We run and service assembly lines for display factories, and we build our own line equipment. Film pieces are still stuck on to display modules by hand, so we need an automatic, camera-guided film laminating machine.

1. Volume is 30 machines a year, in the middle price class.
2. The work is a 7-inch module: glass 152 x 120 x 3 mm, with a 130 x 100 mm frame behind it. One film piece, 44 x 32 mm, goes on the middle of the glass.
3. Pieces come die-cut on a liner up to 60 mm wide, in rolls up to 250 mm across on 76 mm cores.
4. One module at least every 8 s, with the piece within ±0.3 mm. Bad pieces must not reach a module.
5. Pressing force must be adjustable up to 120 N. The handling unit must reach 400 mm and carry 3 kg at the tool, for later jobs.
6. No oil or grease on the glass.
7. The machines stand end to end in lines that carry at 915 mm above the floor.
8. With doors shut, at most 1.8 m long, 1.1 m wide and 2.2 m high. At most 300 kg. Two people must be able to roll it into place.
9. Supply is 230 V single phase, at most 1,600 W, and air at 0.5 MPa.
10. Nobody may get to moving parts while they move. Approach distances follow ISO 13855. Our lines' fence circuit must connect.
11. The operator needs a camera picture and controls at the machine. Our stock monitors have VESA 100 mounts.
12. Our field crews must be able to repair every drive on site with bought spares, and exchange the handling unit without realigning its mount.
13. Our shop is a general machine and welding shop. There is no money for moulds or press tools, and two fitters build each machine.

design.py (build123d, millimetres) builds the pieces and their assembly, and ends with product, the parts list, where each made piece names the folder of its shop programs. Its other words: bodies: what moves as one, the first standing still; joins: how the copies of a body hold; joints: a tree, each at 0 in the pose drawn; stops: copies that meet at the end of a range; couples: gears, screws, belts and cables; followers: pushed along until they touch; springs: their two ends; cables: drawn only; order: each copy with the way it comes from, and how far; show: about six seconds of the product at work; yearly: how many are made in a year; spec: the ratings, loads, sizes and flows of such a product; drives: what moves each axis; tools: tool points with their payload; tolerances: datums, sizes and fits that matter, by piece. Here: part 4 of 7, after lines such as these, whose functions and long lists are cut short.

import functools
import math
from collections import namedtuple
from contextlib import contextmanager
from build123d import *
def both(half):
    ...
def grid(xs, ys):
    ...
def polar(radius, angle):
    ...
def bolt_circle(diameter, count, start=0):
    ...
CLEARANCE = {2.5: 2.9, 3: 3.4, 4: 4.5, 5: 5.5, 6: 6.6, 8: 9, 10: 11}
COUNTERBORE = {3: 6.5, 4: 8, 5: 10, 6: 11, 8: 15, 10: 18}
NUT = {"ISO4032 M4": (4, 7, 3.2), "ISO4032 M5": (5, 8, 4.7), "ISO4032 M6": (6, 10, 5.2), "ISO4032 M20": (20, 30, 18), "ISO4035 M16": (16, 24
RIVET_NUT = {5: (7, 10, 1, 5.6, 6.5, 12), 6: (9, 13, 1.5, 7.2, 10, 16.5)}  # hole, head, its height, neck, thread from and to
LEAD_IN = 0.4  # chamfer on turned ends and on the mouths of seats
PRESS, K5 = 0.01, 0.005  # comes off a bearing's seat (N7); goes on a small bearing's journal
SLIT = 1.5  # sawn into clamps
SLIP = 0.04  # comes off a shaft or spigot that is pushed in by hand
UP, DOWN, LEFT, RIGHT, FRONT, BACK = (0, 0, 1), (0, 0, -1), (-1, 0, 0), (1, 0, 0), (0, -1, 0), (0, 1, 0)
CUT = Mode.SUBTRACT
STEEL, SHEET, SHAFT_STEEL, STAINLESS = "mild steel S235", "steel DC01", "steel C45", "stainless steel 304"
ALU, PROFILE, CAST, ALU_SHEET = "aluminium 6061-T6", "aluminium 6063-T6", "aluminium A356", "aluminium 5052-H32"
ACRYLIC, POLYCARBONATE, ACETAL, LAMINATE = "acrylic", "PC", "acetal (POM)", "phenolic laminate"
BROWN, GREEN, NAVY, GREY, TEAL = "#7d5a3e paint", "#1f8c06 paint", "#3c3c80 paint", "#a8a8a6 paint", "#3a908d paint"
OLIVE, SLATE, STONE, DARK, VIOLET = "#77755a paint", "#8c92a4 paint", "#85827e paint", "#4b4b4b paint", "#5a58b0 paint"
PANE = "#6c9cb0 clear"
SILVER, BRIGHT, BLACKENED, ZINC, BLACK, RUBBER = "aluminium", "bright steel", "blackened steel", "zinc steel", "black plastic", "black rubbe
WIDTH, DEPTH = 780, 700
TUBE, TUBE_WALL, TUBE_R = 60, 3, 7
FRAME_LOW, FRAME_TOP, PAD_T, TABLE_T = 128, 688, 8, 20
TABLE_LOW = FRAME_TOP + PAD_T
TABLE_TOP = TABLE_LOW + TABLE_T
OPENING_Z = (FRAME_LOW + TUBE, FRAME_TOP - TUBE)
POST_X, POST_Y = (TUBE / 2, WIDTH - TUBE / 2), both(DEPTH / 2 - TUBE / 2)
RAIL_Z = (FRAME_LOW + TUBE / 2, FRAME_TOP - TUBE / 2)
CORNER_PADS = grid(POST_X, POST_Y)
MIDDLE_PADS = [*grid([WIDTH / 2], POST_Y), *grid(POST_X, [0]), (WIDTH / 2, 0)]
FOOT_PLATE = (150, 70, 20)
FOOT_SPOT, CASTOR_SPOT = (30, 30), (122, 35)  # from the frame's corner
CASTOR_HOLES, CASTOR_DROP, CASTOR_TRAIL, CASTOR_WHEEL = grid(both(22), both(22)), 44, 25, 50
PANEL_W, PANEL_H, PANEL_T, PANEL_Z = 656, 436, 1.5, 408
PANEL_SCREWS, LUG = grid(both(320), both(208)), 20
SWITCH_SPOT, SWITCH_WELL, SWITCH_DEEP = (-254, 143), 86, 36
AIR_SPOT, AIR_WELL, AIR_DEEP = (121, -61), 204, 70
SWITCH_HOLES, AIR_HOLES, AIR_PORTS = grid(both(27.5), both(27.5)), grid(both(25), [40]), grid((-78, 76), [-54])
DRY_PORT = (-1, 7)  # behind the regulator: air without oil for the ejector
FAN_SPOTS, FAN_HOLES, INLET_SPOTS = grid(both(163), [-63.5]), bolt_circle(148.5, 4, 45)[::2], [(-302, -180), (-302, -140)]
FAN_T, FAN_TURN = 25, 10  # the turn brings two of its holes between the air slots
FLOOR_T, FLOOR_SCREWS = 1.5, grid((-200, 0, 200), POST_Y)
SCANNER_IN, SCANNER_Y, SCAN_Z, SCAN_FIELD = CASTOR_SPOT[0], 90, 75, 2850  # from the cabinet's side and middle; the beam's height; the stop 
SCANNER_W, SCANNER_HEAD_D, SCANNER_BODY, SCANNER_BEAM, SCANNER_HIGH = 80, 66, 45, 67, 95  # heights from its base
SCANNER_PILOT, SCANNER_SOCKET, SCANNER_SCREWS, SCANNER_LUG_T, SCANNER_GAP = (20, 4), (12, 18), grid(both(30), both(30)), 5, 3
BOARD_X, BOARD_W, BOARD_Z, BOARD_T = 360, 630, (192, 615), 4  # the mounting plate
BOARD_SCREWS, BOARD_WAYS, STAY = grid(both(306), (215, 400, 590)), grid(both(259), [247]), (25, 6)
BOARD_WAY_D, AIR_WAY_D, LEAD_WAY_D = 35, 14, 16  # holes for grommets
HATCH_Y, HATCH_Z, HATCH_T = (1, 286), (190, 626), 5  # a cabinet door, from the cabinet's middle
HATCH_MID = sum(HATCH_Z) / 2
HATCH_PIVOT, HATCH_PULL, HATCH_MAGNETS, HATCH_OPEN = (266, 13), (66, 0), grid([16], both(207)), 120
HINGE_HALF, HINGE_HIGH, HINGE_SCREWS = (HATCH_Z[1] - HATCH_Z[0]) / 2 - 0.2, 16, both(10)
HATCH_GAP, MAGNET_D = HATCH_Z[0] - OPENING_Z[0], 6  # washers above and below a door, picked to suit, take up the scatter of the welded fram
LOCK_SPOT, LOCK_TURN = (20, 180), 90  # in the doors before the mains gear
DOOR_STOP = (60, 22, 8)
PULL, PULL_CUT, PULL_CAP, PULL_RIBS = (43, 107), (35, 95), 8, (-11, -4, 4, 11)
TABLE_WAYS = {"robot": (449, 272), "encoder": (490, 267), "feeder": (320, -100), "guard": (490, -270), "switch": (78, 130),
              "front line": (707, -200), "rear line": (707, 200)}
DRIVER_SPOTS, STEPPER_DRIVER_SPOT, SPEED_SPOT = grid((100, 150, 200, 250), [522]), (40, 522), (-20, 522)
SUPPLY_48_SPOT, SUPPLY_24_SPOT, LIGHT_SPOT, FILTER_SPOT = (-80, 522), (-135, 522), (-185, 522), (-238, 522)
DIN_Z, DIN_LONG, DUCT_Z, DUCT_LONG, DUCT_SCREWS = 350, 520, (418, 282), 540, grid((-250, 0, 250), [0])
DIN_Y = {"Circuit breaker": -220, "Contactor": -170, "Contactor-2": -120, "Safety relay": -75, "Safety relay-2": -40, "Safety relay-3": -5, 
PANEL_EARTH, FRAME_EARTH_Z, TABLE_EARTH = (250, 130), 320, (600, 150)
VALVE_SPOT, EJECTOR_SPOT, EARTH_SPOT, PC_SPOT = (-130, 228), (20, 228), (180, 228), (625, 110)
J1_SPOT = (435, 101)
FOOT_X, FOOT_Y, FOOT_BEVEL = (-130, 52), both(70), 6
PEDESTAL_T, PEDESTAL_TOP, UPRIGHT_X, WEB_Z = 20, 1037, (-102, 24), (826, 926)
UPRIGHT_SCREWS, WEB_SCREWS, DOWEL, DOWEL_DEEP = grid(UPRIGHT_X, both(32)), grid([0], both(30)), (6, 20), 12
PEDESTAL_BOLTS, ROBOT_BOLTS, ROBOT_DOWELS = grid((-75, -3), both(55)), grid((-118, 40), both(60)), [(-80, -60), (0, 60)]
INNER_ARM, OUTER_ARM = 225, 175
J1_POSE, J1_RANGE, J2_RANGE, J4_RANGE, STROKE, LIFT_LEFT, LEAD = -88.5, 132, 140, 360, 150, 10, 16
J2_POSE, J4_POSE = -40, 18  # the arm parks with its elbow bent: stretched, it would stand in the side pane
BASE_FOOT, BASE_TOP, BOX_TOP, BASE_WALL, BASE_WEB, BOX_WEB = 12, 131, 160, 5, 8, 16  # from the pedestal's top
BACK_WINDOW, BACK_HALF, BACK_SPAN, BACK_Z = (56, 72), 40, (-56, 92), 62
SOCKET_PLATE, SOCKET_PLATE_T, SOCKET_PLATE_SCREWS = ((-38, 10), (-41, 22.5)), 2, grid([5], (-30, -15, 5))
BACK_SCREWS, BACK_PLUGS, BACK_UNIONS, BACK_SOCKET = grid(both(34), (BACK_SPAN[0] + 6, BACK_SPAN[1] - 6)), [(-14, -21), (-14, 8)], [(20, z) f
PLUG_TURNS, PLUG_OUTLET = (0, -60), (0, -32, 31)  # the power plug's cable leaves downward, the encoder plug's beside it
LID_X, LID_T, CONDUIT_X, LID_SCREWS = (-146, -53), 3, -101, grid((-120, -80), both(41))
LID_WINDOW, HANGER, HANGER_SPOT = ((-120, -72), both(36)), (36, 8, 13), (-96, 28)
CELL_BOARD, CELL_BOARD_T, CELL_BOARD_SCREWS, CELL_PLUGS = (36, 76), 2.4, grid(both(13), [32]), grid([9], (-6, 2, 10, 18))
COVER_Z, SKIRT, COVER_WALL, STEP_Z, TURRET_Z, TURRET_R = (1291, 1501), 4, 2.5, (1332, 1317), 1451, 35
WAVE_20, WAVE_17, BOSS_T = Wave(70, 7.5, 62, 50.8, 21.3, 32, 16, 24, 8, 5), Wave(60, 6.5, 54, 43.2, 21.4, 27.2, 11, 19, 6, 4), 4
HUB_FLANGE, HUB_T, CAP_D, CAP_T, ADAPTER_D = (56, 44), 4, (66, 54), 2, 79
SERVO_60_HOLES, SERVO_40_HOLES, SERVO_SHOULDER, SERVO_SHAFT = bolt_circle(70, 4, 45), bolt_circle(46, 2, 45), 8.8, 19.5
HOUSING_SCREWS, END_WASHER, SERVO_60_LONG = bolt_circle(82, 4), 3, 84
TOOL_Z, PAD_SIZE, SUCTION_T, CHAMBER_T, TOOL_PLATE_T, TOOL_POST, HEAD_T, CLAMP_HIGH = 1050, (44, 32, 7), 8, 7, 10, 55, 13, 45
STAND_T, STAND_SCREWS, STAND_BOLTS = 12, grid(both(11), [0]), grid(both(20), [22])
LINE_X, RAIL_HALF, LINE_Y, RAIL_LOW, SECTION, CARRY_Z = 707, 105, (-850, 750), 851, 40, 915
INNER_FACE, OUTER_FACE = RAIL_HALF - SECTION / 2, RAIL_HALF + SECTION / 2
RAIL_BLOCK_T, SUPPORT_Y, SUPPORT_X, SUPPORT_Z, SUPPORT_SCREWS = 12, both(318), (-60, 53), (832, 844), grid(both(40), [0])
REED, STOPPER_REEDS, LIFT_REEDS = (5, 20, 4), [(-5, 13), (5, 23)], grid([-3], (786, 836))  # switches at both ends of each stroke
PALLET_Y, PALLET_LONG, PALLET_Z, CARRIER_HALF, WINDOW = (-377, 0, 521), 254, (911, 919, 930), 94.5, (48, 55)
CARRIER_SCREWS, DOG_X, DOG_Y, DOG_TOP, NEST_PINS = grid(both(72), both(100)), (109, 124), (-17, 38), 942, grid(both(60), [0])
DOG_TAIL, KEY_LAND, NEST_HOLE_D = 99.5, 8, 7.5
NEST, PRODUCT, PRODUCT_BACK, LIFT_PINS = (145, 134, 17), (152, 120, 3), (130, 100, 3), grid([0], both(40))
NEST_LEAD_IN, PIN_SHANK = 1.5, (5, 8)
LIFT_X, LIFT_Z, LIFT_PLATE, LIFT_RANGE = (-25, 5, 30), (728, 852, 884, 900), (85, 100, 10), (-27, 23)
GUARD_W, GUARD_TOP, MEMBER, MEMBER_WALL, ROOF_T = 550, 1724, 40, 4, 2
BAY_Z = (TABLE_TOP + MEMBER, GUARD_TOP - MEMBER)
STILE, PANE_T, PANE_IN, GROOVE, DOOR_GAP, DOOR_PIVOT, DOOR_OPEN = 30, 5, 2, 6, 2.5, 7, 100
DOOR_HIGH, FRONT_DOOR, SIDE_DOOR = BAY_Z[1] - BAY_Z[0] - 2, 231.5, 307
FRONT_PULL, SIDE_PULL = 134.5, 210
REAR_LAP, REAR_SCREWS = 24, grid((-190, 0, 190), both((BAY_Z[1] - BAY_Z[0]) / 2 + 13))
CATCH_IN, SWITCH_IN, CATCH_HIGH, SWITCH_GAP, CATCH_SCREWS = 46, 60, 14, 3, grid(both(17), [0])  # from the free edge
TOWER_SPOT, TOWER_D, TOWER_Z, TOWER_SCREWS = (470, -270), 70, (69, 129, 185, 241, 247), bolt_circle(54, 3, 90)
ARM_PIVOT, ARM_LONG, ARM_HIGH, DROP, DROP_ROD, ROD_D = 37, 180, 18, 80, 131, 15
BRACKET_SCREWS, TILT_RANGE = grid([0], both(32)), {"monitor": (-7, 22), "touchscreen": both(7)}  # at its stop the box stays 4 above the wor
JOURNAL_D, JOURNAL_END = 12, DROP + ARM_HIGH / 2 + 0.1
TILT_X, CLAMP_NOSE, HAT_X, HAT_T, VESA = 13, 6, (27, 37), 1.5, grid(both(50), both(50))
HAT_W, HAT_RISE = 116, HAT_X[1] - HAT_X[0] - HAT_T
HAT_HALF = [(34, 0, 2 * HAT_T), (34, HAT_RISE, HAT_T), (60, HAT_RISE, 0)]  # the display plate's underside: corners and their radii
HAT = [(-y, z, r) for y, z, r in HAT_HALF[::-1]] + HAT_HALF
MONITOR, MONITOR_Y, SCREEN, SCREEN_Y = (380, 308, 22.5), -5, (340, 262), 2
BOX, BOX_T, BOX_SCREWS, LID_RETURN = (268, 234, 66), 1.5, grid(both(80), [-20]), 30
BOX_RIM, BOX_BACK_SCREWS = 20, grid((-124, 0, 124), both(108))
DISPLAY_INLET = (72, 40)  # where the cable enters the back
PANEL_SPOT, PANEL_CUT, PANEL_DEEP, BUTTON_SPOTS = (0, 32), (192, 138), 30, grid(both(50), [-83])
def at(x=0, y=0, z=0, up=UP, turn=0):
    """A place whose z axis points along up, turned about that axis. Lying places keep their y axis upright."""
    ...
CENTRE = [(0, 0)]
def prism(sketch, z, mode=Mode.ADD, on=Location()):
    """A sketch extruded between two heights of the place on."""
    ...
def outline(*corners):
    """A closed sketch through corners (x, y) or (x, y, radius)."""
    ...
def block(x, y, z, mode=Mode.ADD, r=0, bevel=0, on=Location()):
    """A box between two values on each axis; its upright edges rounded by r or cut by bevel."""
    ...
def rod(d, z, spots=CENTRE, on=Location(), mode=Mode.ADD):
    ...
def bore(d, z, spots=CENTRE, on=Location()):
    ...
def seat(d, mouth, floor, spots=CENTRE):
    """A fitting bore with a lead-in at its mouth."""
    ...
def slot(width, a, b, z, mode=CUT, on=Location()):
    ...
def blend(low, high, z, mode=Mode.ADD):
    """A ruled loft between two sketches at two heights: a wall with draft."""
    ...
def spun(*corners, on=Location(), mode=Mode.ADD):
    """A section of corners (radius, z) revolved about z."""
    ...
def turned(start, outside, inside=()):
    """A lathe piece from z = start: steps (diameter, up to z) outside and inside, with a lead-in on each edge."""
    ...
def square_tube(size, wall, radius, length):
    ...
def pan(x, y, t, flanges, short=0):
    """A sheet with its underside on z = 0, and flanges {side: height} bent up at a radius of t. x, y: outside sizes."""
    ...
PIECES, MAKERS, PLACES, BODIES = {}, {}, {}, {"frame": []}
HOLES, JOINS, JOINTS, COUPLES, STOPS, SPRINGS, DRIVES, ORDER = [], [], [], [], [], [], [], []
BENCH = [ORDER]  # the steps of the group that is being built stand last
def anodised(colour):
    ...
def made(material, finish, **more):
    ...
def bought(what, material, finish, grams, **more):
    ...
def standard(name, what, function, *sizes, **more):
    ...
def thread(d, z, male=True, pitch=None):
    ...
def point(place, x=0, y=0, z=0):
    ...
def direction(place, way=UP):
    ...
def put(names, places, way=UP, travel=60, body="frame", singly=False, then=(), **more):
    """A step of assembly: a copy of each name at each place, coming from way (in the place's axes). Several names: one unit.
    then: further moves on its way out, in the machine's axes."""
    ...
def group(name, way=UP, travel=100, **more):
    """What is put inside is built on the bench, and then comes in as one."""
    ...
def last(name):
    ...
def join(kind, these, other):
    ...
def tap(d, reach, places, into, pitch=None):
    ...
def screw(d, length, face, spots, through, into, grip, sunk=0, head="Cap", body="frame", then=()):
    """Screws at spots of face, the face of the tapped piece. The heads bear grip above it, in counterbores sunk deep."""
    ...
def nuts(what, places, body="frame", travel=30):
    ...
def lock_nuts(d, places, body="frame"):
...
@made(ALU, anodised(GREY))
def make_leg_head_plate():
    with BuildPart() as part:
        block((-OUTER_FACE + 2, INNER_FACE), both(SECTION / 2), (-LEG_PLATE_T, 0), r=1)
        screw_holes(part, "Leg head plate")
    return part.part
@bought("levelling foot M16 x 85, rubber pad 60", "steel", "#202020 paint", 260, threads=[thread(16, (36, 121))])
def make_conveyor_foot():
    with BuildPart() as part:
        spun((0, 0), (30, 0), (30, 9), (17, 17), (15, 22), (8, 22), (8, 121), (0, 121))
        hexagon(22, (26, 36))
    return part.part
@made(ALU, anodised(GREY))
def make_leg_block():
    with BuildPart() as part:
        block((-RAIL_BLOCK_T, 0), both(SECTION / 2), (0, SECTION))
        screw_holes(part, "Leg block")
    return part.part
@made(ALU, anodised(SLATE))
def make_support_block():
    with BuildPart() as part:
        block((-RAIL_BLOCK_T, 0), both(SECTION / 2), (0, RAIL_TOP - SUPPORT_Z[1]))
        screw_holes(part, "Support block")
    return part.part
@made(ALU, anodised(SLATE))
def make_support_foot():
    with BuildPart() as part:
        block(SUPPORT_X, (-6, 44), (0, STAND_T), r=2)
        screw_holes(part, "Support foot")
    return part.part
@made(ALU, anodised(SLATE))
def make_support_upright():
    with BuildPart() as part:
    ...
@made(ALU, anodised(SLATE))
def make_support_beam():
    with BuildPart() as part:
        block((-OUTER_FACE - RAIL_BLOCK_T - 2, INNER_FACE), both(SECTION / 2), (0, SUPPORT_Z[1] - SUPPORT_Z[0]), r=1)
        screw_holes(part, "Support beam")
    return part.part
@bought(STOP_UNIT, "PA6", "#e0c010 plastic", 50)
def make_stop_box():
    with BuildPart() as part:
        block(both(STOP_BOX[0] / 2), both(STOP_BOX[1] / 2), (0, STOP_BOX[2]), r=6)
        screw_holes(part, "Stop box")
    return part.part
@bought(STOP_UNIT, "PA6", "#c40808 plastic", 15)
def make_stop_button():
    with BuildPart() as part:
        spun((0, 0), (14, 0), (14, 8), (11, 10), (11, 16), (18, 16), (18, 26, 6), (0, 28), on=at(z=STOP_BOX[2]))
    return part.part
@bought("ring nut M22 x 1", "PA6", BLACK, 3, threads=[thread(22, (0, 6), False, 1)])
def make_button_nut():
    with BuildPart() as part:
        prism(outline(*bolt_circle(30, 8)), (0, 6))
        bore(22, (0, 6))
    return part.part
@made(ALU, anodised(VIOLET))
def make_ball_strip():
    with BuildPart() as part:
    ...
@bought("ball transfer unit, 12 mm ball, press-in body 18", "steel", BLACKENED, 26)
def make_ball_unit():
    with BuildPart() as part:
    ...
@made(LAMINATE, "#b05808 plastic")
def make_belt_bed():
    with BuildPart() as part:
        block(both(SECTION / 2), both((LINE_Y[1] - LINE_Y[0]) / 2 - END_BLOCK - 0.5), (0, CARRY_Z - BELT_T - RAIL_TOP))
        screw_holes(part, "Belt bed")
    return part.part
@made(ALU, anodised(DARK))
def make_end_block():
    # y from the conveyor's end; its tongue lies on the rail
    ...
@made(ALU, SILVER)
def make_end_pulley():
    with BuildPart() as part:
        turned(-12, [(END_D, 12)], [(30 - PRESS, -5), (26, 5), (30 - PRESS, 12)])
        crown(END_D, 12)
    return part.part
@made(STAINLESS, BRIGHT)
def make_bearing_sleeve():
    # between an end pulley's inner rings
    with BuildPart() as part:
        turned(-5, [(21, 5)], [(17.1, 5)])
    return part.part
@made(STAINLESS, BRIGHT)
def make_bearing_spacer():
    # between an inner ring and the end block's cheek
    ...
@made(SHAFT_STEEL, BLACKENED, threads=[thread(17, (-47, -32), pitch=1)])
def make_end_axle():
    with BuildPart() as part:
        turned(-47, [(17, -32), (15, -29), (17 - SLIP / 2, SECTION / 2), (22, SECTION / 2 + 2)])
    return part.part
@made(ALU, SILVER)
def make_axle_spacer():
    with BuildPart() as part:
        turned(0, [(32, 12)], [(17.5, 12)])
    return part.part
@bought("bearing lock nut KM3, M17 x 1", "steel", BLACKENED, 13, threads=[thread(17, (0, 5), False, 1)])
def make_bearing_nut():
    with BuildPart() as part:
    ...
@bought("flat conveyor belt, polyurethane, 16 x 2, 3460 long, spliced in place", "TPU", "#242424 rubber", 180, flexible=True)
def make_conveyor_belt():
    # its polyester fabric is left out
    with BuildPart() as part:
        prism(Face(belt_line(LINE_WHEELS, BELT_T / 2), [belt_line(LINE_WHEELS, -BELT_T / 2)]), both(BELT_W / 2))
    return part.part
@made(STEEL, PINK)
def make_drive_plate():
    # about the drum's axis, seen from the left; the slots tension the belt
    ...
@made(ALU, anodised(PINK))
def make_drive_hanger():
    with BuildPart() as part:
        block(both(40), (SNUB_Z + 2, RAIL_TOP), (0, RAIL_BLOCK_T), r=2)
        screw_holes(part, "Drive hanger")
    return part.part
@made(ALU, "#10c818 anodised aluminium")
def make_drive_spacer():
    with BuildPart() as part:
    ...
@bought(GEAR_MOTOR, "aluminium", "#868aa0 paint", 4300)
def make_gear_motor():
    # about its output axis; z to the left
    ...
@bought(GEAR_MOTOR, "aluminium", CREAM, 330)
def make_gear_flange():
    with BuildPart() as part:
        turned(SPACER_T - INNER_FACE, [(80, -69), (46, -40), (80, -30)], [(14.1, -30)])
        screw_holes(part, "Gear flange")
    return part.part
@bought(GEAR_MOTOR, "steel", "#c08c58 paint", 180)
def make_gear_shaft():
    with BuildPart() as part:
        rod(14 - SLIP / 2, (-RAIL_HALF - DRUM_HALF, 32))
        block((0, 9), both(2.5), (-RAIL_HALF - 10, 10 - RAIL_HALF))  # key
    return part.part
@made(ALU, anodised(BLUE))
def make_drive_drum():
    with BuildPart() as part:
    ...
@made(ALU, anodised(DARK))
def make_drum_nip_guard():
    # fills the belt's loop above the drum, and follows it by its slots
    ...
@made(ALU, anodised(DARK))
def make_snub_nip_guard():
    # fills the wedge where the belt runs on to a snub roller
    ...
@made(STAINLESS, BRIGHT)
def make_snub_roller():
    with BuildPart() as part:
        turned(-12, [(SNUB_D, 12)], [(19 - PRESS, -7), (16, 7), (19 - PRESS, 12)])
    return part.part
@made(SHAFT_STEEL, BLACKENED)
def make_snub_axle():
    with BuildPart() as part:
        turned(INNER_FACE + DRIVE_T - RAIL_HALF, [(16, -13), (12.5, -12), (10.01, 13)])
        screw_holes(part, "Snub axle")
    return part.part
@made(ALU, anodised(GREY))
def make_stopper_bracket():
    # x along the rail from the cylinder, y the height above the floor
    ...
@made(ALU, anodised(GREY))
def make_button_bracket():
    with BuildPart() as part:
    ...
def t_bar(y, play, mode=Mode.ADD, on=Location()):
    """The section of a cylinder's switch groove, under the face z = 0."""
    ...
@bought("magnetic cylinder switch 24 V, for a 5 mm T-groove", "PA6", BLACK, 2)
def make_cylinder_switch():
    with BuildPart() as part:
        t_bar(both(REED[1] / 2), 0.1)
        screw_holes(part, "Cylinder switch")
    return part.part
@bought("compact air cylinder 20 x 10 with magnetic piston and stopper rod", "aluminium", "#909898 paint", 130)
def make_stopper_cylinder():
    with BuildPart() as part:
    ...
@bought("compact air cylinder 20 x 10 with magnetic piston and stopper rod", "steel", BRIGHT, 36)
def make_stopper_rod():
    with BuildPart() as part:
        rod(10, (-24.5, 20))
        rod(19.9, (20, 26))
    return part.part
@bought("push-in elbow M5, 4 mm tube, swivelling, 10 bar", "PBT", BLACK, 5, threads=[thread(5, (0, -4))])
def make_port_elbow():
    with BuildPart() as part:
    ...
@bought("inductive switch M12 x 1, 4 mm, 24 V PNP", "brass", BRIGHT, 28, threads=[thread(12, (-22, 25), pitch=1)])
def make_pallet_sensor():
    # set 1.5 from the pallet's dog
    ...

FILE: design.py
@made(ALU, "#1c1c1c anodised aluminium")
def make_pallet_base():
    # rides on the balls and the belt; a groove straddles the belt's bed
    with BuildPart() as part:
        under = (PALLET_Z[0] - CARRY_Z, 0)
        block((-OUTER_FACE, OUTER_FACE + 4), both(PALLET_LONG / 2), (under[0], PALLET_Z[1] - CARRY_Z), r=2)
        block((-OUTER_FACE, -INNER_FACE - KEY_LAND), both(PALLET_LONG), under, CUT)  # the wrong way round, the land sits on the bed and lifts it off the belt
        block((INNER_FACE - 0.4, OUTER_FACE + 0.4), both(PALLET_LONG), under, CUT)
        block(both(WINDOW[0]), both(WINDOW[1]), both(10), CUT, r=7)
        screw_holes(part, "Pallet base")
    return part.part


@made(ALU, anodised(DARK))
def make_pallet_carrier():
    with BuildPart() as part:
        high = PALLET_Z[2] - PALLET_Z[1]
        block(both(CARRIER_HALF), both(PALLET_LONG / 2), (0, high), bevel=18)
        block(both(WINDOW[0]), both(WINDOW[1]), (0, high), CUT, r=7)
        bore(NEST_HOLE_D, (0, high), NEST_PINS)  # loose: the lift's pins alone place the product plate
        screw_holes(part, "Pallet carrier")
    return part.part


@made(STEEL, BLACKENED)
def make_pallet_dog():
    # meets the stopper rods and damps the inductive switches
    with BuildPart() as part:
        block(DOG_X, DOG_Y, (0, DOG_TOP - PALLET_Z[1]), r=2)
        block(DOG_X, (DOG_Y[0], DOG_TAIL), (0, PALLET_Z[2] - PALLET_Z[1]), r=2)  # the third rod comes out behind this tail, so that the pallet cannot rebound
        screw_holes(part, "Pallet dog")
    return part.part


@made(LAMINATE, "#6c3008 plastic")
def make_product_plate():
    with BuildPart() as part:
        block(both(NEST[0] / 2), both(NEST[1] / 2), (0, NEST[2] + 2), bevel=6)
        block(both(NEST[0]), both(PRODUCT[1] / 2 + 1.2), (NEST[2], NEST[2] + 2), CUT)
        block(both(PRODUCT_BACK[0] / 2 + 0.1), both(PRODUCT_BACK[1] / 2 + 0.1), (NEST[2] - PRODUCT_BACK[2], NEST[2]), CUT, r=4.5)  # locates the work
        pocket = [outline(*[(x * (PRODUCT_BACK[0] / 2 + 0.1 + grow), y * (PRODUCT_BACK[1] / 2 + 0.1 + grow), 4.5 + grow) for x, y in ((1, 1), (-1, 1), (-1, -1), (1, -1))]) for grow in (0, NEST_LEAD_IN)]
        blend(*pocket, (NEST[2] - NEST_LEAD_IN, NEST[2]), CUT)
        bore(6, (0, NEST[2]), NEST_PINS)
        seat(8, 0, 10, LIFT_PINS)
        for x, y in grid(both(48), both(NEST[1] / 2)):
            block((x - 8, x + 8), (y - 12, y + 12), (0, NEST[2] + 2), CUT, r=6.5)  # finger notches
    return part.part


@bought("7 inch display module", "glass", BLACK, 90, prop=True)
def make_display_panel():
    # the work
    with BuildPart() as part:
        block(both(PRODUCT[0] / 2), both(PRODUCT[1] / 2), (0, PRODUCT[2]), r=4)
    return part.part


@bought("7 inch display module", "PC", "white plastic", 30, prop=True)
def make_display_backlight():
    # the frame behind the work's glass
    with BuildPart() as part:
        block(both(PRODUCT_BACK[0] / 2), both(PRODUCT_BACK[1] / 2), (-PRODUCT_BACK[2], 0), r=5)
    return part.part


@made(ALU, anodised(SLATE))
def make_lift_foot():
    with BuildPart() as part:
        block(SUPPORT_X, both(60), (0, STAND_T), r=3)
        screw_holes(part, "Lift foot")
    return part.part


@made(ALU, anodised(STONE))
def make_lift_upright():
    with BuildPart() as part:
        block(both(58), (LIFT_Z[0], RAIL_LOW), (0, STAND_T))
        screw_holes(part, "Lift upright")
    return part.part


LIFT_UNIT = "guided air cylinder with slide table, twin 25 mm bores, 50 stroke, 490 N at 0.5 MPa"


@bought(LIFT_UNIT, "aluminium", "#3c7c3c paint", 900)
def make_lift_cylinder():
    with BuildPart() as part:
        block(LIFT_X[:2], both(46), (LIFT_Z[0] + 4, LIFT_Z[1]), bevel=2)
        bore(12.1, (LIFT_Z[1] - 12, LIFT_Z[1]), grid([-12], both(22)))
        bore(22, (LIFT_Z[1] - 70, LIFT_Z[1] - 12), grid([-12], both(22)))
        t_bar(LIFT_Z[:2], 0, CUT, at(LIFT_REEDS[0][0], 46, up=BACK))
        screw_holes(part, "Lift cylinder")
    return part.part


@bought(LIFT_UNIT, "aluminium", "#3c7c3c paint", 950)
def make_lift_table():
    with BuildPart() as part:
        piston = LIFT_Z[1] - 12 - LIFT_RANGE[1]
        block((LIFT_X[1] + 0.1, LIFT_X[2]), both(46), (LIFT_Z[0] + 32, LIFT_Z[2]), bevel=2)
        block((LIFT_X[0] - 2, LIFT_X[2]), both(46), LIFT_Z[2:], bevel=2)
        rod(12, (piston, LIFT_Z[2]), grid([-12], both(22)))
        rod(21.9, (piston - 8, piston), grid([-12], both(22)))
        screw_holes(part, "Lift table")
    return part.part


@made(ALU, anodised(SLATE))
def make_lift_plate():
    with BuildPart() as part:
        block(both(LIFT_PLATE[0] / 2), both(LIFT_PLATE[1] / 2), (0, LIFT_PLATE[2]), r=6)
        seat(PIN_SHANK[0], LIFT_PLATE[2], 0, LIFT_PINS)
        screw_holes(part, "Lift plate")
    return part.part


def locating_pin():
    r, long = PIN_SHANK[0] / 2 + PRESS, PIN_SHANK[1]
    spun((0, -long), (r - LEAD_IN, -long), (r, LEAD_IN - long), (r, 0), (4 - SLIP / 2, 0), (4 - SLIP / 2, 3), (2, 8), (0, 8))


@bought("locating pin 8 x 8, round, hardened, tapered nose, press-in shank 5 p6", "steel", BRIGHT, 4)
def make_locating_pin():
    with BuildPart() as part:
        locating_pin()
    return part.part


@bought("locating pin 8 x 8, diamond, hardened, tapered nose, press-in shank 5 p6", "steel", BRIGHT, 3)
def make_diamond_pin():
    # relieved toward the round pin, so that their pitch needn't match the holes'
    with BuildPart() as part:
        locating_pin()
        for side in both(1):
            prism(outline((-5, 0.4 * side), (0, 3 * side), (5, 0.4 * side), (5, 5 * side), (-5, 5 * side)), (0, 8), CUT)
    return part.part


# ======================================================================== Guard
def guard_rail(long, pivots):
    """Closed square section; its x points out of the guard. pivots: places along it for the doors' pins."""
    square_tube(MEMBER, MEMBER_WALL, 0, long)
    if pivots:
        bore(5, both(MEMBER), grid([MEMBER / 2 - DOOR_PIVOT], pivots), at(up=FRONT))


RAIL_LONG, SIDE_LONG, PIVOT_IN = GUARD_W - 2 * MEMBER, DEPTH - 2 * MEMBER, DOOR_GAP + DOOR_PIVOT


@made(PROFILE, GREY)
def make_guard_post():
    with BuildPart() as part:
        square_tube(MEMBER, MEMBER_WALL, 0, GUARD_TOP - TABLE_TOP)
    return part.part


@made(PROFILE, GREY)
def make_display_post():
    # the cables of displays and tower rise behind it, in saddles
    with BuildPart() as part:
        square_tube(MEMBER, MEMBER_WALL, 0, GUARD_TOP - TABLE_TOP)
        screw_holes(part, "Display post")
    return part.part


@bought("cable saddle 38 x 10 x 8 for three 6 mm leads", "PA6", BLACK, 2)
def make_cable_saddle():
    with BuildPart() as part:
        block(both(19), both(5), (0, 8), r=3)
        block(both(10), both(5), (0, 6), CUT)
        screw_holes(part, "Cable saddle")
    return part.part


@made(PROFILE, GREY)
def make_front_sill():
    with BuildPart() as part:
        guard_rail(RAIL_LONG, (PIVOT_IN, RAIL_LONG - PIVOT_IN))
        screw_holes(part, "Front sill")
    return part.part


@made(PROFILE, GREY)
def make_front_head():
    with BuildPart() as part:
        guard_rail(RAIL_LONG, (PIVOT_IN, RAIL_LONG - PIVOT_IN))
        screw_holes(part, "Front head")
    return part.part


@made(PROFILE, GREY)
def make_rear_sill():
    with BuildPart() as part:
        guard_rail(RAIL_LONG, ())
        screw_holes(part, "Rear sill")
    return part.part


@made(PROFILE, GREY)
def make_rear_head():
    with BuildPart() as part:
        guard_rail(RAIL_LONG, ())
        screw_holes(part, "Rear head")
    return part.part


@made(PROFILE, GREY)
def make_left_sill():
    with BuildPart() as part:
        guard_rail(SIDE_LONG, [SIDE_LONG - PIVOT_IN])
        screw_holes(part, "Left sill")
    return part.part


@made(PROFILE, GREY)
def make_left_head():
    with BuildPart() as part:
        guard_rail(SIDE_LONG, [SIDE_LONG - PIVOT_IN])
        screw_holes(part, "Left head")
    return part.part


@made(PROFILE, GREY)
def make_right_sill():
    with BuildPart() as part:
        guard_rail(SIDE_LONG, ())
        screw_holes(part, "Right sill")
    return part.part


@made(PROFILE, GREY)
def make_right_head():
    with BuildPart() as part:
        guard_rail(SIDE_LONG, ())
        screw_holes(part, "Right head")
    return part.part


@made(SHEET, GREY)
def make_roof():
    with BuildPart() as part:
        block((0, GUARD_W), both(DEPTH / 2), (0, ROOF_T), r=2)
        bore(16, (0, ROOF_T), [TOWER_SPOT])
        screw_holes(part, "Roof")
    return part.part


@made(POLYCARBONATE, PANE)
def make_rear_pane():
    with BuildPart() as part:
        block(both(RAIL_LONG / 2 - 1), both((BAY_Z[1] - BAY_Z[0]) / 2 + REAR_LAP), (0, PANE_T), r=3)
        bore(5.5, (0, PANE_T), REAR_SCREWS)  # room for the pane to grow
    return part.part


def door_profile(long):
    """30 x 30 with a glazing groove, a port for the pivot and a core for M6. y runs in from the outer face."""
    block((0, STILE), (0, STILE), (0, long), r=1.5)
    block((STILE - GROOVE, STILE), (PANE_IN - 0.2, PANE_IN + PANE_T + 0.2), (0, long), CUT)
    bore(5.2, (0, long), [(DOOR_PIVOT, DOOR_PIVOT)])
    bore(5, (0, long), [(STILE / 2, 18)])
    for x, y in (((2, 9.5), (12, 28)), ((20.5, 28), (9.5, 25)), ((12, 18.5), (2, 12)), ((11.5, 18.5), (24, 28))):
        block(x, y, (0, long), CUT, r=1)


@made(PROFILE, anodised(GREY))
def make_door_stile():
    with BuildPart() as part:
        door_profile(DOOR_HIGH)
        screw_holes(part, "Door stile")
    return part.part


@made(PROFILE, anodised(GREY))
def make_front_door_rail():
    with BuildPart() as part:
        door_profile(FRONT_DOOR - 2 * STILE)
        screw_holes(part, "Front door rail")
    return part.part


@made(PROFILE, anodised(GREY))
def make_side_door_rail():
    with BuildPart() as part:
        door_profile(SIDE_DOOR - 2 * STILE)
        screw_holes(part, "Side door rail")
    return part.part


def door_pane(wide, pull):
    edge = STILE - GROOVE + 0.8
    block((edge, wide - edge), both(DOOR_HIGH / 2 - edge), (-PANE_T, 0))
    block(both(PULL_CUT[0] / 2), both(PULL_CUT[1] / 2), (-PANE_T, 0), CUT, r=2, on=at(pull))


@made(POLYCARBONATE, PANE)
def make_front_pane():
    with BuildPart() as part:
        door_pane(FRONT_DOOR, FRONT_PULL)
    return part.part


@made(POLYCARBONATE, PANE)
def make_side_pane():
    with BuildPart() as part:
        door_pane(SIDE_DOOR, SIDE_PULL)
    return part.part


@bought("magnetic catch 46 x 14 x 9, 15 N", "PA6", BLACK, 12)
def make_door_catch():
    with BuildPart() as part:
        block(both(23), (-3.3, 5.7), (0, CATCH_HIGH), r=1)
        screw_holes(part, "Door catch")
    return part.part


@bought("coded magnetic safety door switch 24 V, two contacts, closes within 5 mm, 46 x 14 x 9", "PA6", "#c40808 plastic", 12)
def make_door_switch():
    with BuildPart() as part:
        block(both(23), (-3, 6), (0, CATCH_HIGH), r=1)
        screw_holes(part, "Door switch")
    return part.part


@bought("coded actuator magnet for the safety door switch, 46 x 14 x 9", "PA6", "#c40808 plastic", 16)
def make_switch_magnet():
    # on the door; it stands over the switch when the door is shut
    with BuildPart() as part:
        block(both(23), both(CATCH_HIGH / 2), (0, 9), r=1)
        screw_holes(part, "Switch magnet")
    return part.part


@bought("self-adhesive striker plate 30 x 12 x 1", "steel", ZINC, 3)
def make_door_striker():
    with BuildPart() as part:
        block(both(15), both(6), (-1, 0))
    return part.part


TOWER = "signal tower 70 mm, red, yellow and green, 24 V 3 W, on a pole with flange"


def tower_lens(k):
    turned(TOWER_Z[k], [(TOWER_D, TOWER_Z[k] + 3), (TOWER_D - 2, TOWER_Z[k + 1])], [(TOWER_D - 8, TOWER_Z[k + 1])])


@bought(TOWER, "aluminium", "#b0b0b0 paint", 110)
def make_tower_pole():
    with BuildPart() as part:
        spun((8, 0), (33, 0), (33, 3), (22, 3), (19, 10), (15, 10), (15, TOWER_Z[0] - 3), (TOWER_D / 2, TOWER_Z[0] - 3), (TOWER_D / 2, TOWER_Z[0]),
             (0, TOWER_Z[0]), (0, TOWER_Z[0] - 3), (8, TOWER_Z[0] - 3))
        screw_holes(part, "Tower pole")
    return part.part


@bought(TOWER, "PC", "#088408 plastic", 55)
def make_green_lens():
    with BuildPart() as part:
        tower_lens(0)
    return part.part


@bought(TOWER, "PC", "#b4b000 plastic", 55)
def make_yellow_lens():
    with BuildPart() as part:
        tower_lens(1)
    return part.part


@bought(TOWER, "PC", "#b00404 plastic", 55)
def make_red_lens():
    with BuildPart() as part:
        tower_lens(2)
    return part.part


@bought(TOWER, "PC", "#c8c8c8 plastic", 22)
def make_tower_cap():
    with BuildPart() as part:
        spun((0, TOWER_Z[3]), (TOWER_D / 2, TOWER_Z[3]), (TOWER_D / 2, TOWER_Z[4], 4), (0, TOWER_Z[4]))
    return part.part


# ======================================================================== Displays


@made(ALU, "#b8b8b8 anodised aluminium")
def make_arm_bracket():
    with BuildPart() as part:
        block((0, 12), both(MEMBER / 2), both(45))
        prism(outline((0, -MEMBER / 2), (ARM_PIVOT + 19, -MEMBER / 2, 18), (ARM_PIVOT + 19, MEMBER / 2, 18), (0, MEMBER / 2)), both(16))
        block((12, 60), both(MEMBER), both(ARM_HIGH / 2 + 0.02), CUT)
        bore(14, (0, RIVET_NUT[6][2]), BRACKET_SCREWS, at(up=RIGHT))  # for the rivet nuts' heads
        screw_holes(part, "Arm bracket")
    return part.part


@made(ALU, "#b0b4d0 anodised aluminium")
def make_display_arm():
    with BuildPart() as part:
        block((-20, ARM_LONG + 18), both(12), both(ARM_HIGH / 2), r=8)
        bore(8.1, both(ARM_HIGH))
        bore(ROD_D, both(ARM_HIGH), [(ARM_LONG, 0)])
        bore(5, both(12), grid((40, 140), [0]), at(up=FRONT))  # for cable ties
        screw_holes(part, "Display arm")
    return part.part


@made(STAINLESS, BRIGHT)
def make_drop_rod():
    # hangs by its groove on the arm's set screw
    with BuildPart() as part:
        turned(-JOURNAL_END, [(JOURNAL_D - SLIP, ARM_HIGH / 2 - DROP), (ROD_D - SLIP / 2, ARM_HIGH / 2)])
        spun((JOURNAL_D / 2, -3.2), (ROD_D, -3.2), (ROD_D, 3.2), (JOURNAL_D / 2, 3.2), mode=CUT)
        screw_holes(part, "Drop rod")
    return part.part


@made(STAINLESS, BRIGHT)
def make_rod_tail():
    # carries the swivel clamp
    with BuildPart() as part:
        turned(-DROP_ROD, [(ROD_D, -JOURNAL_END)])
        bore(CLEARANCE[5], (-DROP_ROD, -JOURNAL_END))
        bore(COUNTERBORE[5], (-DROP_ROD, -JOURNAL_END - 30))
    return part.part


@made(ALU, "#b0b4d0 anodised aluminium")
def make_swivel_clamp():
    # x points to the display
    with BuildPart() as part:
        block((-22, TILT_X + CLAMP_NOSE), both(14 - SLIP / 2), both(ARM_HIGH / 2), r=2)
        bore(JOURNAL_D, both(ARM_HIGH))
        block((-22, 0), both(SLIT / 2), both(ARM_HIGH), CUT)
        bore(6.1, both(14), [(TILT_X, 0)], at(up=FRONT))
        screw_holes(part, "Swivel clamp")
    return part.part


def tilting_fork(tilt):
    """The floor of its slot meets the nose of the swivel clamp at that tilt."""
    floor = TILT_X + polar(CLAMP_NOSE, tilt)[0] + polar(ARM_HIGH / 2, tilt)[1]
    block((5, HAT_X[0]), both(23), both(15))
    block((0, round(floor + 0.05, 1)), both(14), both(15), CUT)


@made(ALU, "#d8d8d8 anodised aluminium")
def make_tilt_fork():
    with BuildPart() as part:
        tilting_fork(TILT_RANGE["monitor"][1])
        screw_holes(part, "Tilt fork")
    return part.part


@made(ALU, "#d8d8d8 anodised aluminium")
def make_screen_fork():
    with BuildPart() as part:
        tilting_fork(TILT_RANGE["touchscreen"][1])
        screw_holes(part, "Screen fork")
    return part.part


@made(SHEET, "#d0c4bc paint")
def make_display_plate():
    # VESA 100
    with BuildPart() as part:
        (wall, _, _), _, (edge, _, _) = HAT_HALF
        upper = [(edge, HAT_RISE + HAT_T, 0), (wall - HAT_T, HAT_RISE + HAT_T, 2 * HAT_T), (wall - HAT_T, HAT_T, HAT_T)]
        prism(outline(*HAT, *upper, *[(-y, z, r) for y, z, r in upper[::-1]]), both(HAT_W / 2), on=at(up=RIGHT))
        screw_holes(part, "Display plate")
    return part.part


MONITOR_UNIT, TOUCH_UNIT = "LCD monitor 17 inch, 24 V 18 W, VESA 100", "touch panel 7 inch, 24 V 5 W, cut-out 192 x 138"


@bought(MONITOR_UNIT, "ABS", "#b8b0bc plastic", 2200)
def make_monitor():
    with BuildPart() as part:
        block(both(MONITOR[0] / 2), both(MONITOR[1] / 2), (MONITOR[2] - 12, MONITOR[2]), on=at(y=MONITOR_Y))
        for z, share in ((0, 0.42), (4, 0.72), (MONITOR[2] - 12, 1)):
            with BuildSketch(Plane((0, MONITOR_Y, z))):
                Rectangle(share * MONITOR[0], share * MONITOR[1])
        loft()
        block(both(SCREEN[0] / 2), both(SCREEN[1] / 2), (MONITOR[2] - 3, MONITOR[2]), CUT, on=at(y=SCREEN_Y))
        screw_holes(part, "Monitor")
    return part.part


@bought(MONITOR_UNIT, "glass", "#988c9c plastic", 220)
def make_monitor_screen():
    with BuildPart() as part:
        block(both(SCREEN[0] / 2 - 1.2), both(SCREEN[1] / 2 - 1.2), (MONITOR[2] - 3, MONITOR[2] - 2), on=at(y=SCREEN_Y))
    return part.part


@made(SHEET, OLIVE)
def make_screen_box():
    with BuildPart() as part:
        deep = BOX[2] - BOX_T
        pan(both(BOX[0] / 2), both(BOX[1] / 2), BOX_T, dict.fromkeys((LEFT, RIGHT, FRONT, BACK), deep))
        block(both(BOX[0] / 2 - BOX_RIM), both(BOX[1] / 2 - BOX_RIM), (0, BOX_T), CUT, r=6)
        slot(16, (-90, 29), (-32, 29), (BOX[0] / 2 - 3, BOX[0] / 2), on=at(up=RIGHT))
        for y, z in BOX_SCREWS:
            slot(CLEARANCE[3], (y, deep + z - 3), (y, deep + z + 3), both(BOX[0] / 2), on=at(up=RIGHT))
        screw_holes(part, "Screen box")
    return part.part


@made(SHEET, OLIVE)
def make_screen_back():
    with BuildPart() as part:
        block(both(BOX[0] / 2 - 2 * BOX_T), both(BOX[1] / 2 - 2 * BOX_T), (0, BOX_T), r=2)
        bore(LEAD_WAY_D, (0, BOX_T), [DISPLAY_INLET])
        screw_holes(part, "Screen back")
    return part.part


@made(SHEET, OLIVE)
def make_screen_lid():
    # seen from inside
    with BuildPart() as part:
        pan(both(BOX[0] / 2 - BOX_T), both(BOX[1] / 2 - BOX_T - 0.3), BOX_T, dict.fromkeys((LEFT, RIGHT), LID_RETURN))
        block(both(PANEL_CUT[0] / 2), both(PANEL_CUT[1] / 2), (0, BOX_T), CUT, r=1, on=at(*PANEL_SPOT))
        bore(22.5, (0, BOX_T), BUTTON_SPOTS)
        screw_holes(part, "Screen lid")
    return part.part


@bought(TOUCH_UNIT, "ABS", "#2c2c2c plastic", 560)
def make_touch_panel():
    with BuildPart() as part:
        block(both(101.5), both(74.5), (0, 4), r=6)
        block(both(97), both(70), (4, 6), r=4)
        block(both(84), both(54), (4.5, 6), CUT, r=2)
        bore(3, (5, 6), grid((-72, -61, -50), [63]))  # status lamps
        block(both(77), both(46), (3, 6), CUT)
        block(both(81.2), both(50.2), (2, 3.3), CUT)
        block(both(PANEL_CUT[0] / 2 - 0.3), both(PANEL_CUT[1] / 2 - 0.3), (-PANEL_DEEP, 0), r=2)
        screw_holes(part, "Touch panel")
    return part.part


@bought("mounting clip for a touch panel", "steel", ZINC, 9)
def make_panel_clip():
    with BuildPart() as part:
        prism(outline((-14, 0), (1, 0), (1, BOX_T - PANEL_DEEP), (3, BOX_T - PANEL_DEEP), (3, 2, 2), (-14, 2)), both(6), on=at(up=FRONT))
        screw_holes(part, "Panel clip")
    return part.part


@bought(TOUCH_UNIT, "glass", "#0454b4 plastic", 35)
def make_touch_screen():
    with BuildPart() as part:
        block(both(80), both(49), (2, 3))
    return part.part


@bought("push button 22 mm, green, flush, one make contact 24 V", "PA6", "#087c10 plastic", 25, threads=[thread(22, (0, -14), pitch=1)])
def make_start_button():
    with BuildPart() as part:
        spun((0, -38), (10, -38), (10, -14), (11, -14), (11, 0), (15, 0), (15, 9, 1.5), (12.5, 9), (12.5, 7), (12, 7), (12, 11, 1.5), (0, 11))
    return part.part


# ======================================================================== Assembly: cabinet
TABLE = at(z=TABLE_TOP)
BOARD = at(BOARD_X + BOARD_T, 0, 0, RIGHT)
FRONT_PANEL, REAR_PANEL = at(WIDTH / 2, -DEPTH / 2, PANEL_Z, FRONT), at(WIDTH / 2, DEPTH / 2, PANEL_Z, BACK)
SWITCH_FLOOR = FRONT_PANEL * Pos(*SWITCH_SPOT, -SWITCH_DEEP)
AIR_FLOOR = FRONT_PANEL * Pos(*AIR_SPOT, -AIR_DEEP)
EARTHS = {}
CABINET_SIDES = {"left": at(0, 0, HATCH_MID, LEFT), "right": at(WIDTH, 0, HATCH_MID, RIGHT)}
SCANNERS = [at(WIDTH / 2, 0, SCAN_Z + SCANNER_BEAM, DOWN, turn) * Pos(WIDTH / 2 - SCANNER_IN, SCANNER_Y) for turn in (180, 0)]  # left, right

def weld_frame():
    """MIG welded in a jig: the left side, the rails across, then the right side."""
    posts, across, upper_sides = {}, {}, []
    for x, outward in zip(POST_X, (LEFT, RIGHT)):
        for y in POST_Y:
            posts[x, y], = put("Frame post", at(x, y, FRAME_LOW), outward)
            join("weld", across.get(y, []), posts[x, y])
            if y < 0:
                ways = [Vector(outward).cross(Vector(holes)) * -1 for holes in (UP, DOWN)]
                sides = put("Frame side rail", [Plane(Vector(x, 0, z) - way * (DEPTH / 2 - TUBE), -Vector(outward), way).location for z, way in zip(RAIL_Z, ways)], LEFT, 80)
                upper_sides.append(sides[1])
            join("weld", sides, posts[x, y])
        if not across:
            for y in POST_Y:
                across[y] = put("Frame sill", at(TUBE, y, RAIL_Z[0], RIGHT)) + put("Frame rail", at(TUBE, y, RAIL_Z[1], RIGHT))
                join("weld", across[y], posts[x, y])
            bearer, = put("Frame rail", at(TUBE, 0, RAIL_Z[1], RIGHT))
    join("weld", upper_sides, bearer)
    for spot, under in zip(CORNER_PADS + MIDDLE_PADS, [*posts.values(), *[across[y][1] for y in POST_Y], *upper_sides, bearer]):
        join("weld", put("Table pad", at(*spot, FRAME_TOP)), under)
    for (x, y), post in posts.items():
        inward_x, inward_y = math.copysign(1, WIDTH / 2 - x), math.copysign(1, -y)
        corner = (x - inward_x * TUBE / 2, y - inward_y * TUBE / 2, FRAME_LOW - FOOT_PLATE[2] / 2)
        join("weld", put("Foot plate", Plane(corner, (inward_x, 0, 0), (0, 0, inward_x * inward_y)).location, FRONT, 80), post)
        panel = FRONT_PANEL if y < 0 else REAR_PANEL
        join("weld", put("Panel lug", [panel * Pos(*s) for s in PANEL_SCREWS if abs(point(panel, *s)[0] - x) < TUBE]), post)
    for k, side in enumerate(CABINET_SIDES.values()):
        for n, z in enumerate((OPENING_Z[0] + DOOR_STOP[1] / 2, OPENING_Z[1] - DOOR_STOP[1] / 2)):
            join("weld", put("Door stop", side * Pos(0, z - HATCH_MID, -HATCH_T)), f"Frame side rail-{2 * k + n + 1}")
        join("weld", put("Scanner lug", SCANNERS[k], LEFT), f"Frame side rail-{2 * k + 1}")
    for y, (stay_y, _) in zip(POST_Y, BOARD_SCREWS[::3]):
        stay, = put("Plate stay", at(BOARD_X, stay_y, OPENING_Z[0]), BACK if y > 0 else FRONT, 80)
        join("weld", across[y], stay)


def fit_feet():
    under = FRAME_LOW - FOOT_PLATE[2]
    for k, plate in enumerate(PLACES["Foot plate"]):
        foot, castor = point(plate, *FOOT_SPOT)[:2], point(plate, *CASTOR_SPOT)[:2]
        swivel, fork, wheel = at(*castor, under, turn=180 * (castor[1] < 0)), f"castor {k + 1}", f"castor wheel {k + 1}"
        put(["Castor plate", "Castor fork", "Castor wheel"], swivel, DOWN, body=["frame", fork, wheel])
        screw(6, 20, at(*castor, under, DOWN), CASTOR_HOLES, "Castor plate", "Foot plate", 3, head="Button")
        joint(fork, "hinge", "frame", swivel * Pos(0, 0, -7))
        joint(wheel, "hinge", fork, swivel * Pos(0, CASTOR_TRAIL, -CASTOR_DROP), way=RIGHT)
        with group(f"foot {k + 1}", DOWN, 80):
            put("Levelling foot", at(*foot))
            nuts("ISO4032 M20", at(*foot, under - NUT["ISO4032 M20"][2]), travel=80)
        tap(20, FOOT_PLATE[2], [at(*foot, under, DOWN)], "Foot plate")

def earth(piece, face, stud=False):
    """An earth lug on a bared spot of the piece, under a screw of its own or on a weld stud. The wire leaves along x."""
    EARTHS[piece] = face * Pos(0, 0, stud)
    if stud:
        join("weld", put("Earth stud", face), last(piece))
    put("Earth lug", EARTHS[piece], travel=20)
    if stud:
        nuts("ISO4032 M5", face * Pos(0, 0, 2))
    else:
        screw(5, 6 if "steel" in PIECES[piece]["material"] else 8, face, CENTRE, (), piece, 1)


def fit_controls():
    floor = at(WIDTH / 2, 0, FRAME_LOW - RIVET_NUT[5][2], DOWN)
    computer, feet = at(*PC_SPOT, floor.position.Z), grid(both(60), both(118))
    for k, y in enumerate(POST_Y):
        rivet_nuts(5, [at(WIDTH / 2 + x, y, FRAME_LOW, DOWN) for x, _ in FLOOR_SCREWS[::2]], f"Frame sill-{k + 1}")
    with group("floor", DOWN, 140):
        put("Cabinet floor", floor)
        clinch_nuts(3, computer, feet, "Cabinet floor", FLOOR_T)
    screw(5, 14, floor, FLOOR_SCREWS, "Cabinet floor", None, FLOOR_T, head="Button")
    for scanner in SCANNERS:
        put("Safety scanner", scanner)
        screw(5, 14, scanner * at(up=DOWN), SCANNER_SCREWS, "Scanner lug", "Safety scanner", SCANNER_LUG_T, head="Button")
    put("Vision computer", computer, travel=160)
    screw(3, 6, computer, feet, "Vision computer", None, 2, head="Button", then=[(0, 0, 160)])
    earth("Plate stay", at(BOARD_X - STAY[1], BOARD_SCREWS[-1][0], FRAME_EARTH_Z, LEFT, -90))
    with group("control plate", path=[(5, 0, 0), (0, -700, 0)]):
        put("Mounting plate", BOARD * Pos(0, 0, -BOARD_T))
        units = [*[("Servo driver", spot, 150) for spot in DRIVER_SPOTS], ("Stepper driver", STEPPER_DRIVER_SPOT, 140), ("Speed controller", SPEED_SPOT, 100),
                 ("Stepper supply", SUPPLY_48_SPOT, 150), ("Control supply", SUPPLY_24_SPOT, 150), ("Light controller", LIGHT_SPOT, 110),
                 ("Mains filter", FILTER_SPOT, 85), ("Valve island", VALVE_SPOT, 40), ("Vacuum ejector", EJECTOR_SPOT, 40)]
        for name, spot, high in units:
            put(name, BOARD * Pos(*spot))
            screw(4, 6, BOARD * Pos(*spot), lugs(high), name, "Mounting plate", 2, head="Button")
        for name, z, grip in [("Wiring duct", DUCT_Z[0], 2), ("Wiring duct", DUCT_Z[1], 2), ("Top hat rail", DIN_Z, 1)]:
            put(name, BOARD * Pos(0, z))
            screw(4, 6, BOARD * Pos(0, z), DUCT_SCREWS, name, "Mounting plate", grip, head="Button")
        grommets(BOARD_WAY_D, BOARD_T, [BOARD * Pos(*s) for s in BOARD_WAYS])
        for name, y in DIN_Y.items():
            join("clamp", put(name.split("-")[0], BOARD * Pos(y, DIN_Z), RIGHT, 400 - y), "Top hat rail-1")
    screw(6, 16, BOARD * Pos(0, 0, -BOARD_T), BOARD_SCREWS, "Mounting plate", "Plate stay", BOARD_T, then=[(200, 0, 0)])
    put("Earth lug", BOARD * Pos(*EARTH_SPOT), travel=200)
    screw(5, 12, BOARD * Pos(0, 0, -BOARD_T), [EARTH_SPOT], "Mounting plate", None, BOARD_T + 1, then=[(200, 0, 0)])
    nuts("ISO4032 M5", BOARD * at(*EARTH_SPOT, -BOARD_T, DOWN), travel=200)


def hang_cabinet_doors():
    magnet = standard("Door magnet", f"MAGNET {MAGNET_D}x{HATCH_T}", make_pin, MAGNET_D, HATCH_T)
    washer = standard("Pivot washer", "nylon washer 5.3 x 10 x 2", make_washer, 5.3, 10, HATCH_GAP, material="PA6", finish="white plastic", grams=0.1)
    pivot_pin = grooved_pin("Pivot pin", 5, 26)
    for k, (side, face) in enumerate(CABINET_SIDES.items()):
        for turn in (0, 180):
            body, door = f"{side} door {1 + turn // 180}", face * Rot(0, 0, turn)
            pivots = [door * at(HATCH_PIVOT[0], end * (HINGE_HALF - HINGE_HIGH / 2), -HATCH_PIVOT[1], BACK if end > 0 else FRONT) for end in both(1)]
            locked, flip = side == "right", Rot(turn, 0, 0)
            name = "Control door" if locked else "Cabinet door"
            lock = door * Pos(*point(flip, *LOCK_SPOT)) * Rot(0, 0, turn)
            put(washer, at(*point(pivots[0])[:2], OPENING_Z[0]))
            with group(body, direction(face), 60):
                leaf, = put(name, door * Pos(0, 0, -HATCH_T / 2) * flip, body=body)
                if locked:
                    unit = put(["Lock body", "Lock barrel"], lock, body=[body, f"{body} lock"])
                    lock_nuts(16, lock * at(z=-HATCH_T, up=DOWN), body)
                join("snap", put("Door pull", door * Pos(*HATCH_PULL), body=body), leaf)
                join("glue", put(magnet, [door * Pos(*s, -HATCH_T) for s in HATCH_MAGNETS], body=body), leaf)
                blocks = put("Pivot block", pivots, FRONT, body=body)
                screw(4, 14, door * Pos(HATCH_PIVOT[0], 0, -HATCH_T), grid(HINGE_SCREWS, both(HINGE_HALF - HINGE_HIGH / 2)), name, "Pivot block", HATCH_T, head="Button", body=body)
            put(washer, at(*point(pivots[0])[:2], HATCH_Z[1]), direction(face), 40)
            for pivot, holder in zip(pivots, blocks):
                join("press", put(pivot_pin, pivot * Pos(0, 0, -HINGE_HIGH / 2), DOWN, 30, body, then=[direction(face, (0, 0, -90))]), holder)
            joint(body, "hinge", "frame", pivots[1], (0, HATCH_OPEN), **({"after": {f"{body} lock": LOCK_TURN}} if locked else {}))
            if locked:
                put("Lock tongue", lock, DOWN, 110, body=f"{body} lock", then=[(0, -DEPTH, 0)])
                screw(4, 6, lock * at(z=-LOCK_DEEP - 2, up=DOWN), CENTRE, (), "Lock barrel", 0.2, head="Button", body=f"{body} lock", then=[(-100, 0, 0), (0, -DEPTH, 0)])
                joint(f"{body} lock", "hinge", body, lock, (0, LOCK_TURN), UP if turn else DOWN, holds_by=unit)
            STOPS.append({"joint": body, "at": 0, "between": [leaf, f"Door stop-{2 * k + 1}"]})


def fit_glands(face, spots, thick):
    put("Cable gland", [face * Pos(*s, thick) for s in spots])
    put("Gland nut", [face * at(*s, 0, DOWN) for s in spots], travel=15)


def close_cabinet():
    with group("front panel", FRONT, 140):
        put("Front panel", FRONT_PANEL)
        join("weld", put("Switch well", SWITCH_FLOOR, DOWN) + put("Air well", AIR_FLOOR, DOWN), "Front panel-1")  # TIG tacks
        grommets(AIR_WAY_D, PANEL_T, [AIR_FLOOR * Pos(*s, PANEL_T) for s in [*AIR_PORTS, DRY_PORT]])
        clinch_nuts(3, AIR_FLOOR * Pos(0, 0, PANEL_T), AIR_HOLES, "Air well", PANEL_T)
        earth("Front panel", FRONT_PANEL * at(*PANEL_EARTH, 0, DOWN, 180), stud=True)
        handle = put(["Isolator plate", "Isolator knob"], SWITCH_FLOOR * Pos(0, 0, PANEL_T), body=["frame", "isolator"])
        joint("isolator", "hinge", "frame", SWITCH_FLOOR, (0, 90), holds_by=handle)
        put("Isolator body", SWITCH_FLOOR, DOWN)
        screw(3, 20, SWITCH_FLOOR * at(z=PANEL_T, up=DOWN), SWITCH_HOLES, ("Isolator body", "Switch well"), "Isolator plate", 12 + PANEL_T, sunk=2)
        put("Air unit", AIR_FLOOR * Pos(0, 0, PANEL_T), travel=90)
        step = BENCH[-1][-1]
        step["put"] += put("Air elbow", [AIR_FLOOR * Pos(x, 7, PANEL_T + 28) for x, _ in AIR_PORTS])
        BENCH[-1].pop()  # the elbows come on the unit
        screw(3, 6, AIR_FLOOR * Pos(0, 0, PANEL_T), AIR_HOLES, "Air unit", None, 3, head="Button")
    with group("rear panel", BACK, 60):
        put("Rear panel", REAR_PANEL)
        earth("Rear panel", REAR_PANEL * at(-PANEL_EARTH[0], PANEL_EARTH[1], 0, DOWN), stud=True)
        for spot in FAN_SPOTS:
            fan = REAR_PANEL * at(*spot, turn=FAN_TURN)
            put("Fan", fan, DOWN)
            screw(4, 30, fan * Pos(0, 0, -FAN_T), FAN_HOLES, ("Rear panel", "Fan"), None, FAN_T + PANEL_T, head="Button")
            nuts("ISO4032 M4", [fan * at(*s, -FAN_T, DOWN) for s in FAN_HOLES])
        fit_glands(REAR_PANEL, INLET_SPOTS, PANEL_T)
    for panel, name in ((FRONT_PANEL, "Front panel"), (REAR_PANEL, "Rear panel")):
        screw(4, 10, panel, PANEL_SCREWS, name, "Panel lug", PANEL_T, head="Button")
    with group("table"):
        table, = put("Table", at(z=TABLE_LOW))
        join("press", put("Cable bush", [TABLE * Pos(*spot) for spot in TABLE_WAYS.values()]), table)
        earth("Table", at(*TABLE_EARTH, TABLE_LOW, DOWN, 180))
    screw(6, 16, at(z=TABLE_LOW), CORNER_PADS + MIDDLE_PADS, "Table", "Table pad", 9, sunk=TABLE_T - 9)


# ======================================================================== Assembly: robot. These places lie on the floor, under their axes
BASE = at(*J1_SPOT, turn=-90)
INNER = BASE * Rot(0, 0, J1_POSE)
ELBOW = INNER * Pos(INNER_ARM, 0)
OUTER = ELBOW * Rot(0, 0, J2_POSE)
QUILL = OUTER * Pos(OUTER_ARM, 0)
TOOL = QUILL * at(z=TOOL_Z, turn=J4_POSE)
BACK_FACE = BASE * at(FOOT_X[0], 0, PEDESTAL_TOP + BACK_Z, LEFT)
PLUG_CODES, PLUG_PLACES = {"Power": "A", "Encoder": "B"}, [BACK_FACE * at(*s, LID_T + SOCKET_PLATE_T, turn=turn) for s, turn in zip(BACK_PLUGS, PLUG_TURNS)]
BASE_LID = BASE * at(z=PEDESTAL_TOP + BOX_TOP)
CELL_PLACE = BASE_LID * at(HANGER_SPOT[0], HANGER_SPOT[1] + HANGER[1] / 2 + CELL_BOARD_T, -HANGER[2] / 2 - CELL_BOARD_SCREWS[0][1], FRONT)
COVER_TOP = OUTER * at(z=COVER_Z[1])


def build_pedestal():
    low, high = TABLE_TOP + PEDESTAL_T, PEDESTAL_TOP - PEDESTAL_T
    with group("pedestal"):
        put("Pedestal foot", BASE * at(z=TABLE_TOP))
        put("Pedestal upright", [BASE * at(x, 0, low) for x in UPRIGHT_X])
        screw(8, 25, BASE * at(z=low, up=DOWN), UPRIGHT_SCREWS, "Pedestal foot", "Pedestal upright", 11, sunk=9)
        put("Pedestal web", BASE * at(sum(UPRIGHT_X) / 2, 0, sum(WEB_Z) / 2), BACK, 90)
        for x, way in zip(UPRIGHT_X, (LEFT, RIGHT)):
            screw(8, 25, BASE * at(x - way[0] * PEDESTAL_T / 2, 0, sum(WEB_Z) / 2, way), WEB_SCREWS, "Pedestal upright", "Pedestal web", 11, sunk=9)
    screw(10, 35, BASE * TABLE, PEDESTAL_BOLTS, "Pedestal foot", "Table", PEDESTAL_T)
    top, = put("Pedestal top", BASE * at(z=PEDESTAL_TOP))
    screw(8, 25, BASE * at(z=high), UPRIGHT_SCREWS, "Pedestal top", "Pedestal upright", 11, sunk=9)
    (x0, y0), (x1, y1) = ROBOT_DOWELS
    for name, spot in zip((standard("Dowel", "ISO2338 {}x{}".format(*DOWEL), make_pin, *DOWEL), "Diamond dowel"), ROBOT_DOWELS):
        join("press", put(name, BASE * at(*spot, PEDESTAL_TOP - DOWEL_DEEP, turn=math.degrees(math.atan2(x0 - x1, y1 - y0)))), top)


def key_wave_generator(axis, face, spline):
    """The wave generator on its motor's key, held by a washer and an end screw."""
    rotor, reach = f"{axis} rotor", (spline.position - face.position).length
    put(f"{axis} wave generator", face * at(z=reach, up=DOWN, turn=180), DOWN, body=rotor)
    put("Shaft washer", face * Pos(0, 0, reach), body=rotor)
    screw(5, 12, face * Pos(0, 0, SERVO_SHAFT), CENTRE, "Shaft washer", rotor, reach + END_WASHER - SERVO_SHAFT, body=rotor)


def build_output(axis, wave, size, hub, spline, fixed):
    """Hub, crossed roller bearing and flexspline. hub: the bearing's face on the inner arm's side."""
    put(f"{axis} hub", hub, body="inner arm")
    put([f"{axis} bearing outer ring", f"{axis} bearing inner ring"], hub, body=[fixed, "inner arm"])
    put(f"{axis} flexspline", spline, body="inner arm")
    put(f"{axis} boss ring", spline * Pos(0, 0, BOSS_T - wave.cup), body="inner arm")
    screw(wave.thread, 16, spline * Pos(0, 0, -wave.cup), bolt_circle(wave.boss_circle, wave.screws), (f"{axis} boss ring", f"{axis} flexspline"), f"{axis} hub", BOSS_T + CAP_T,
          body="inner arm", then=[direction(spline, (0, 0, 30))])
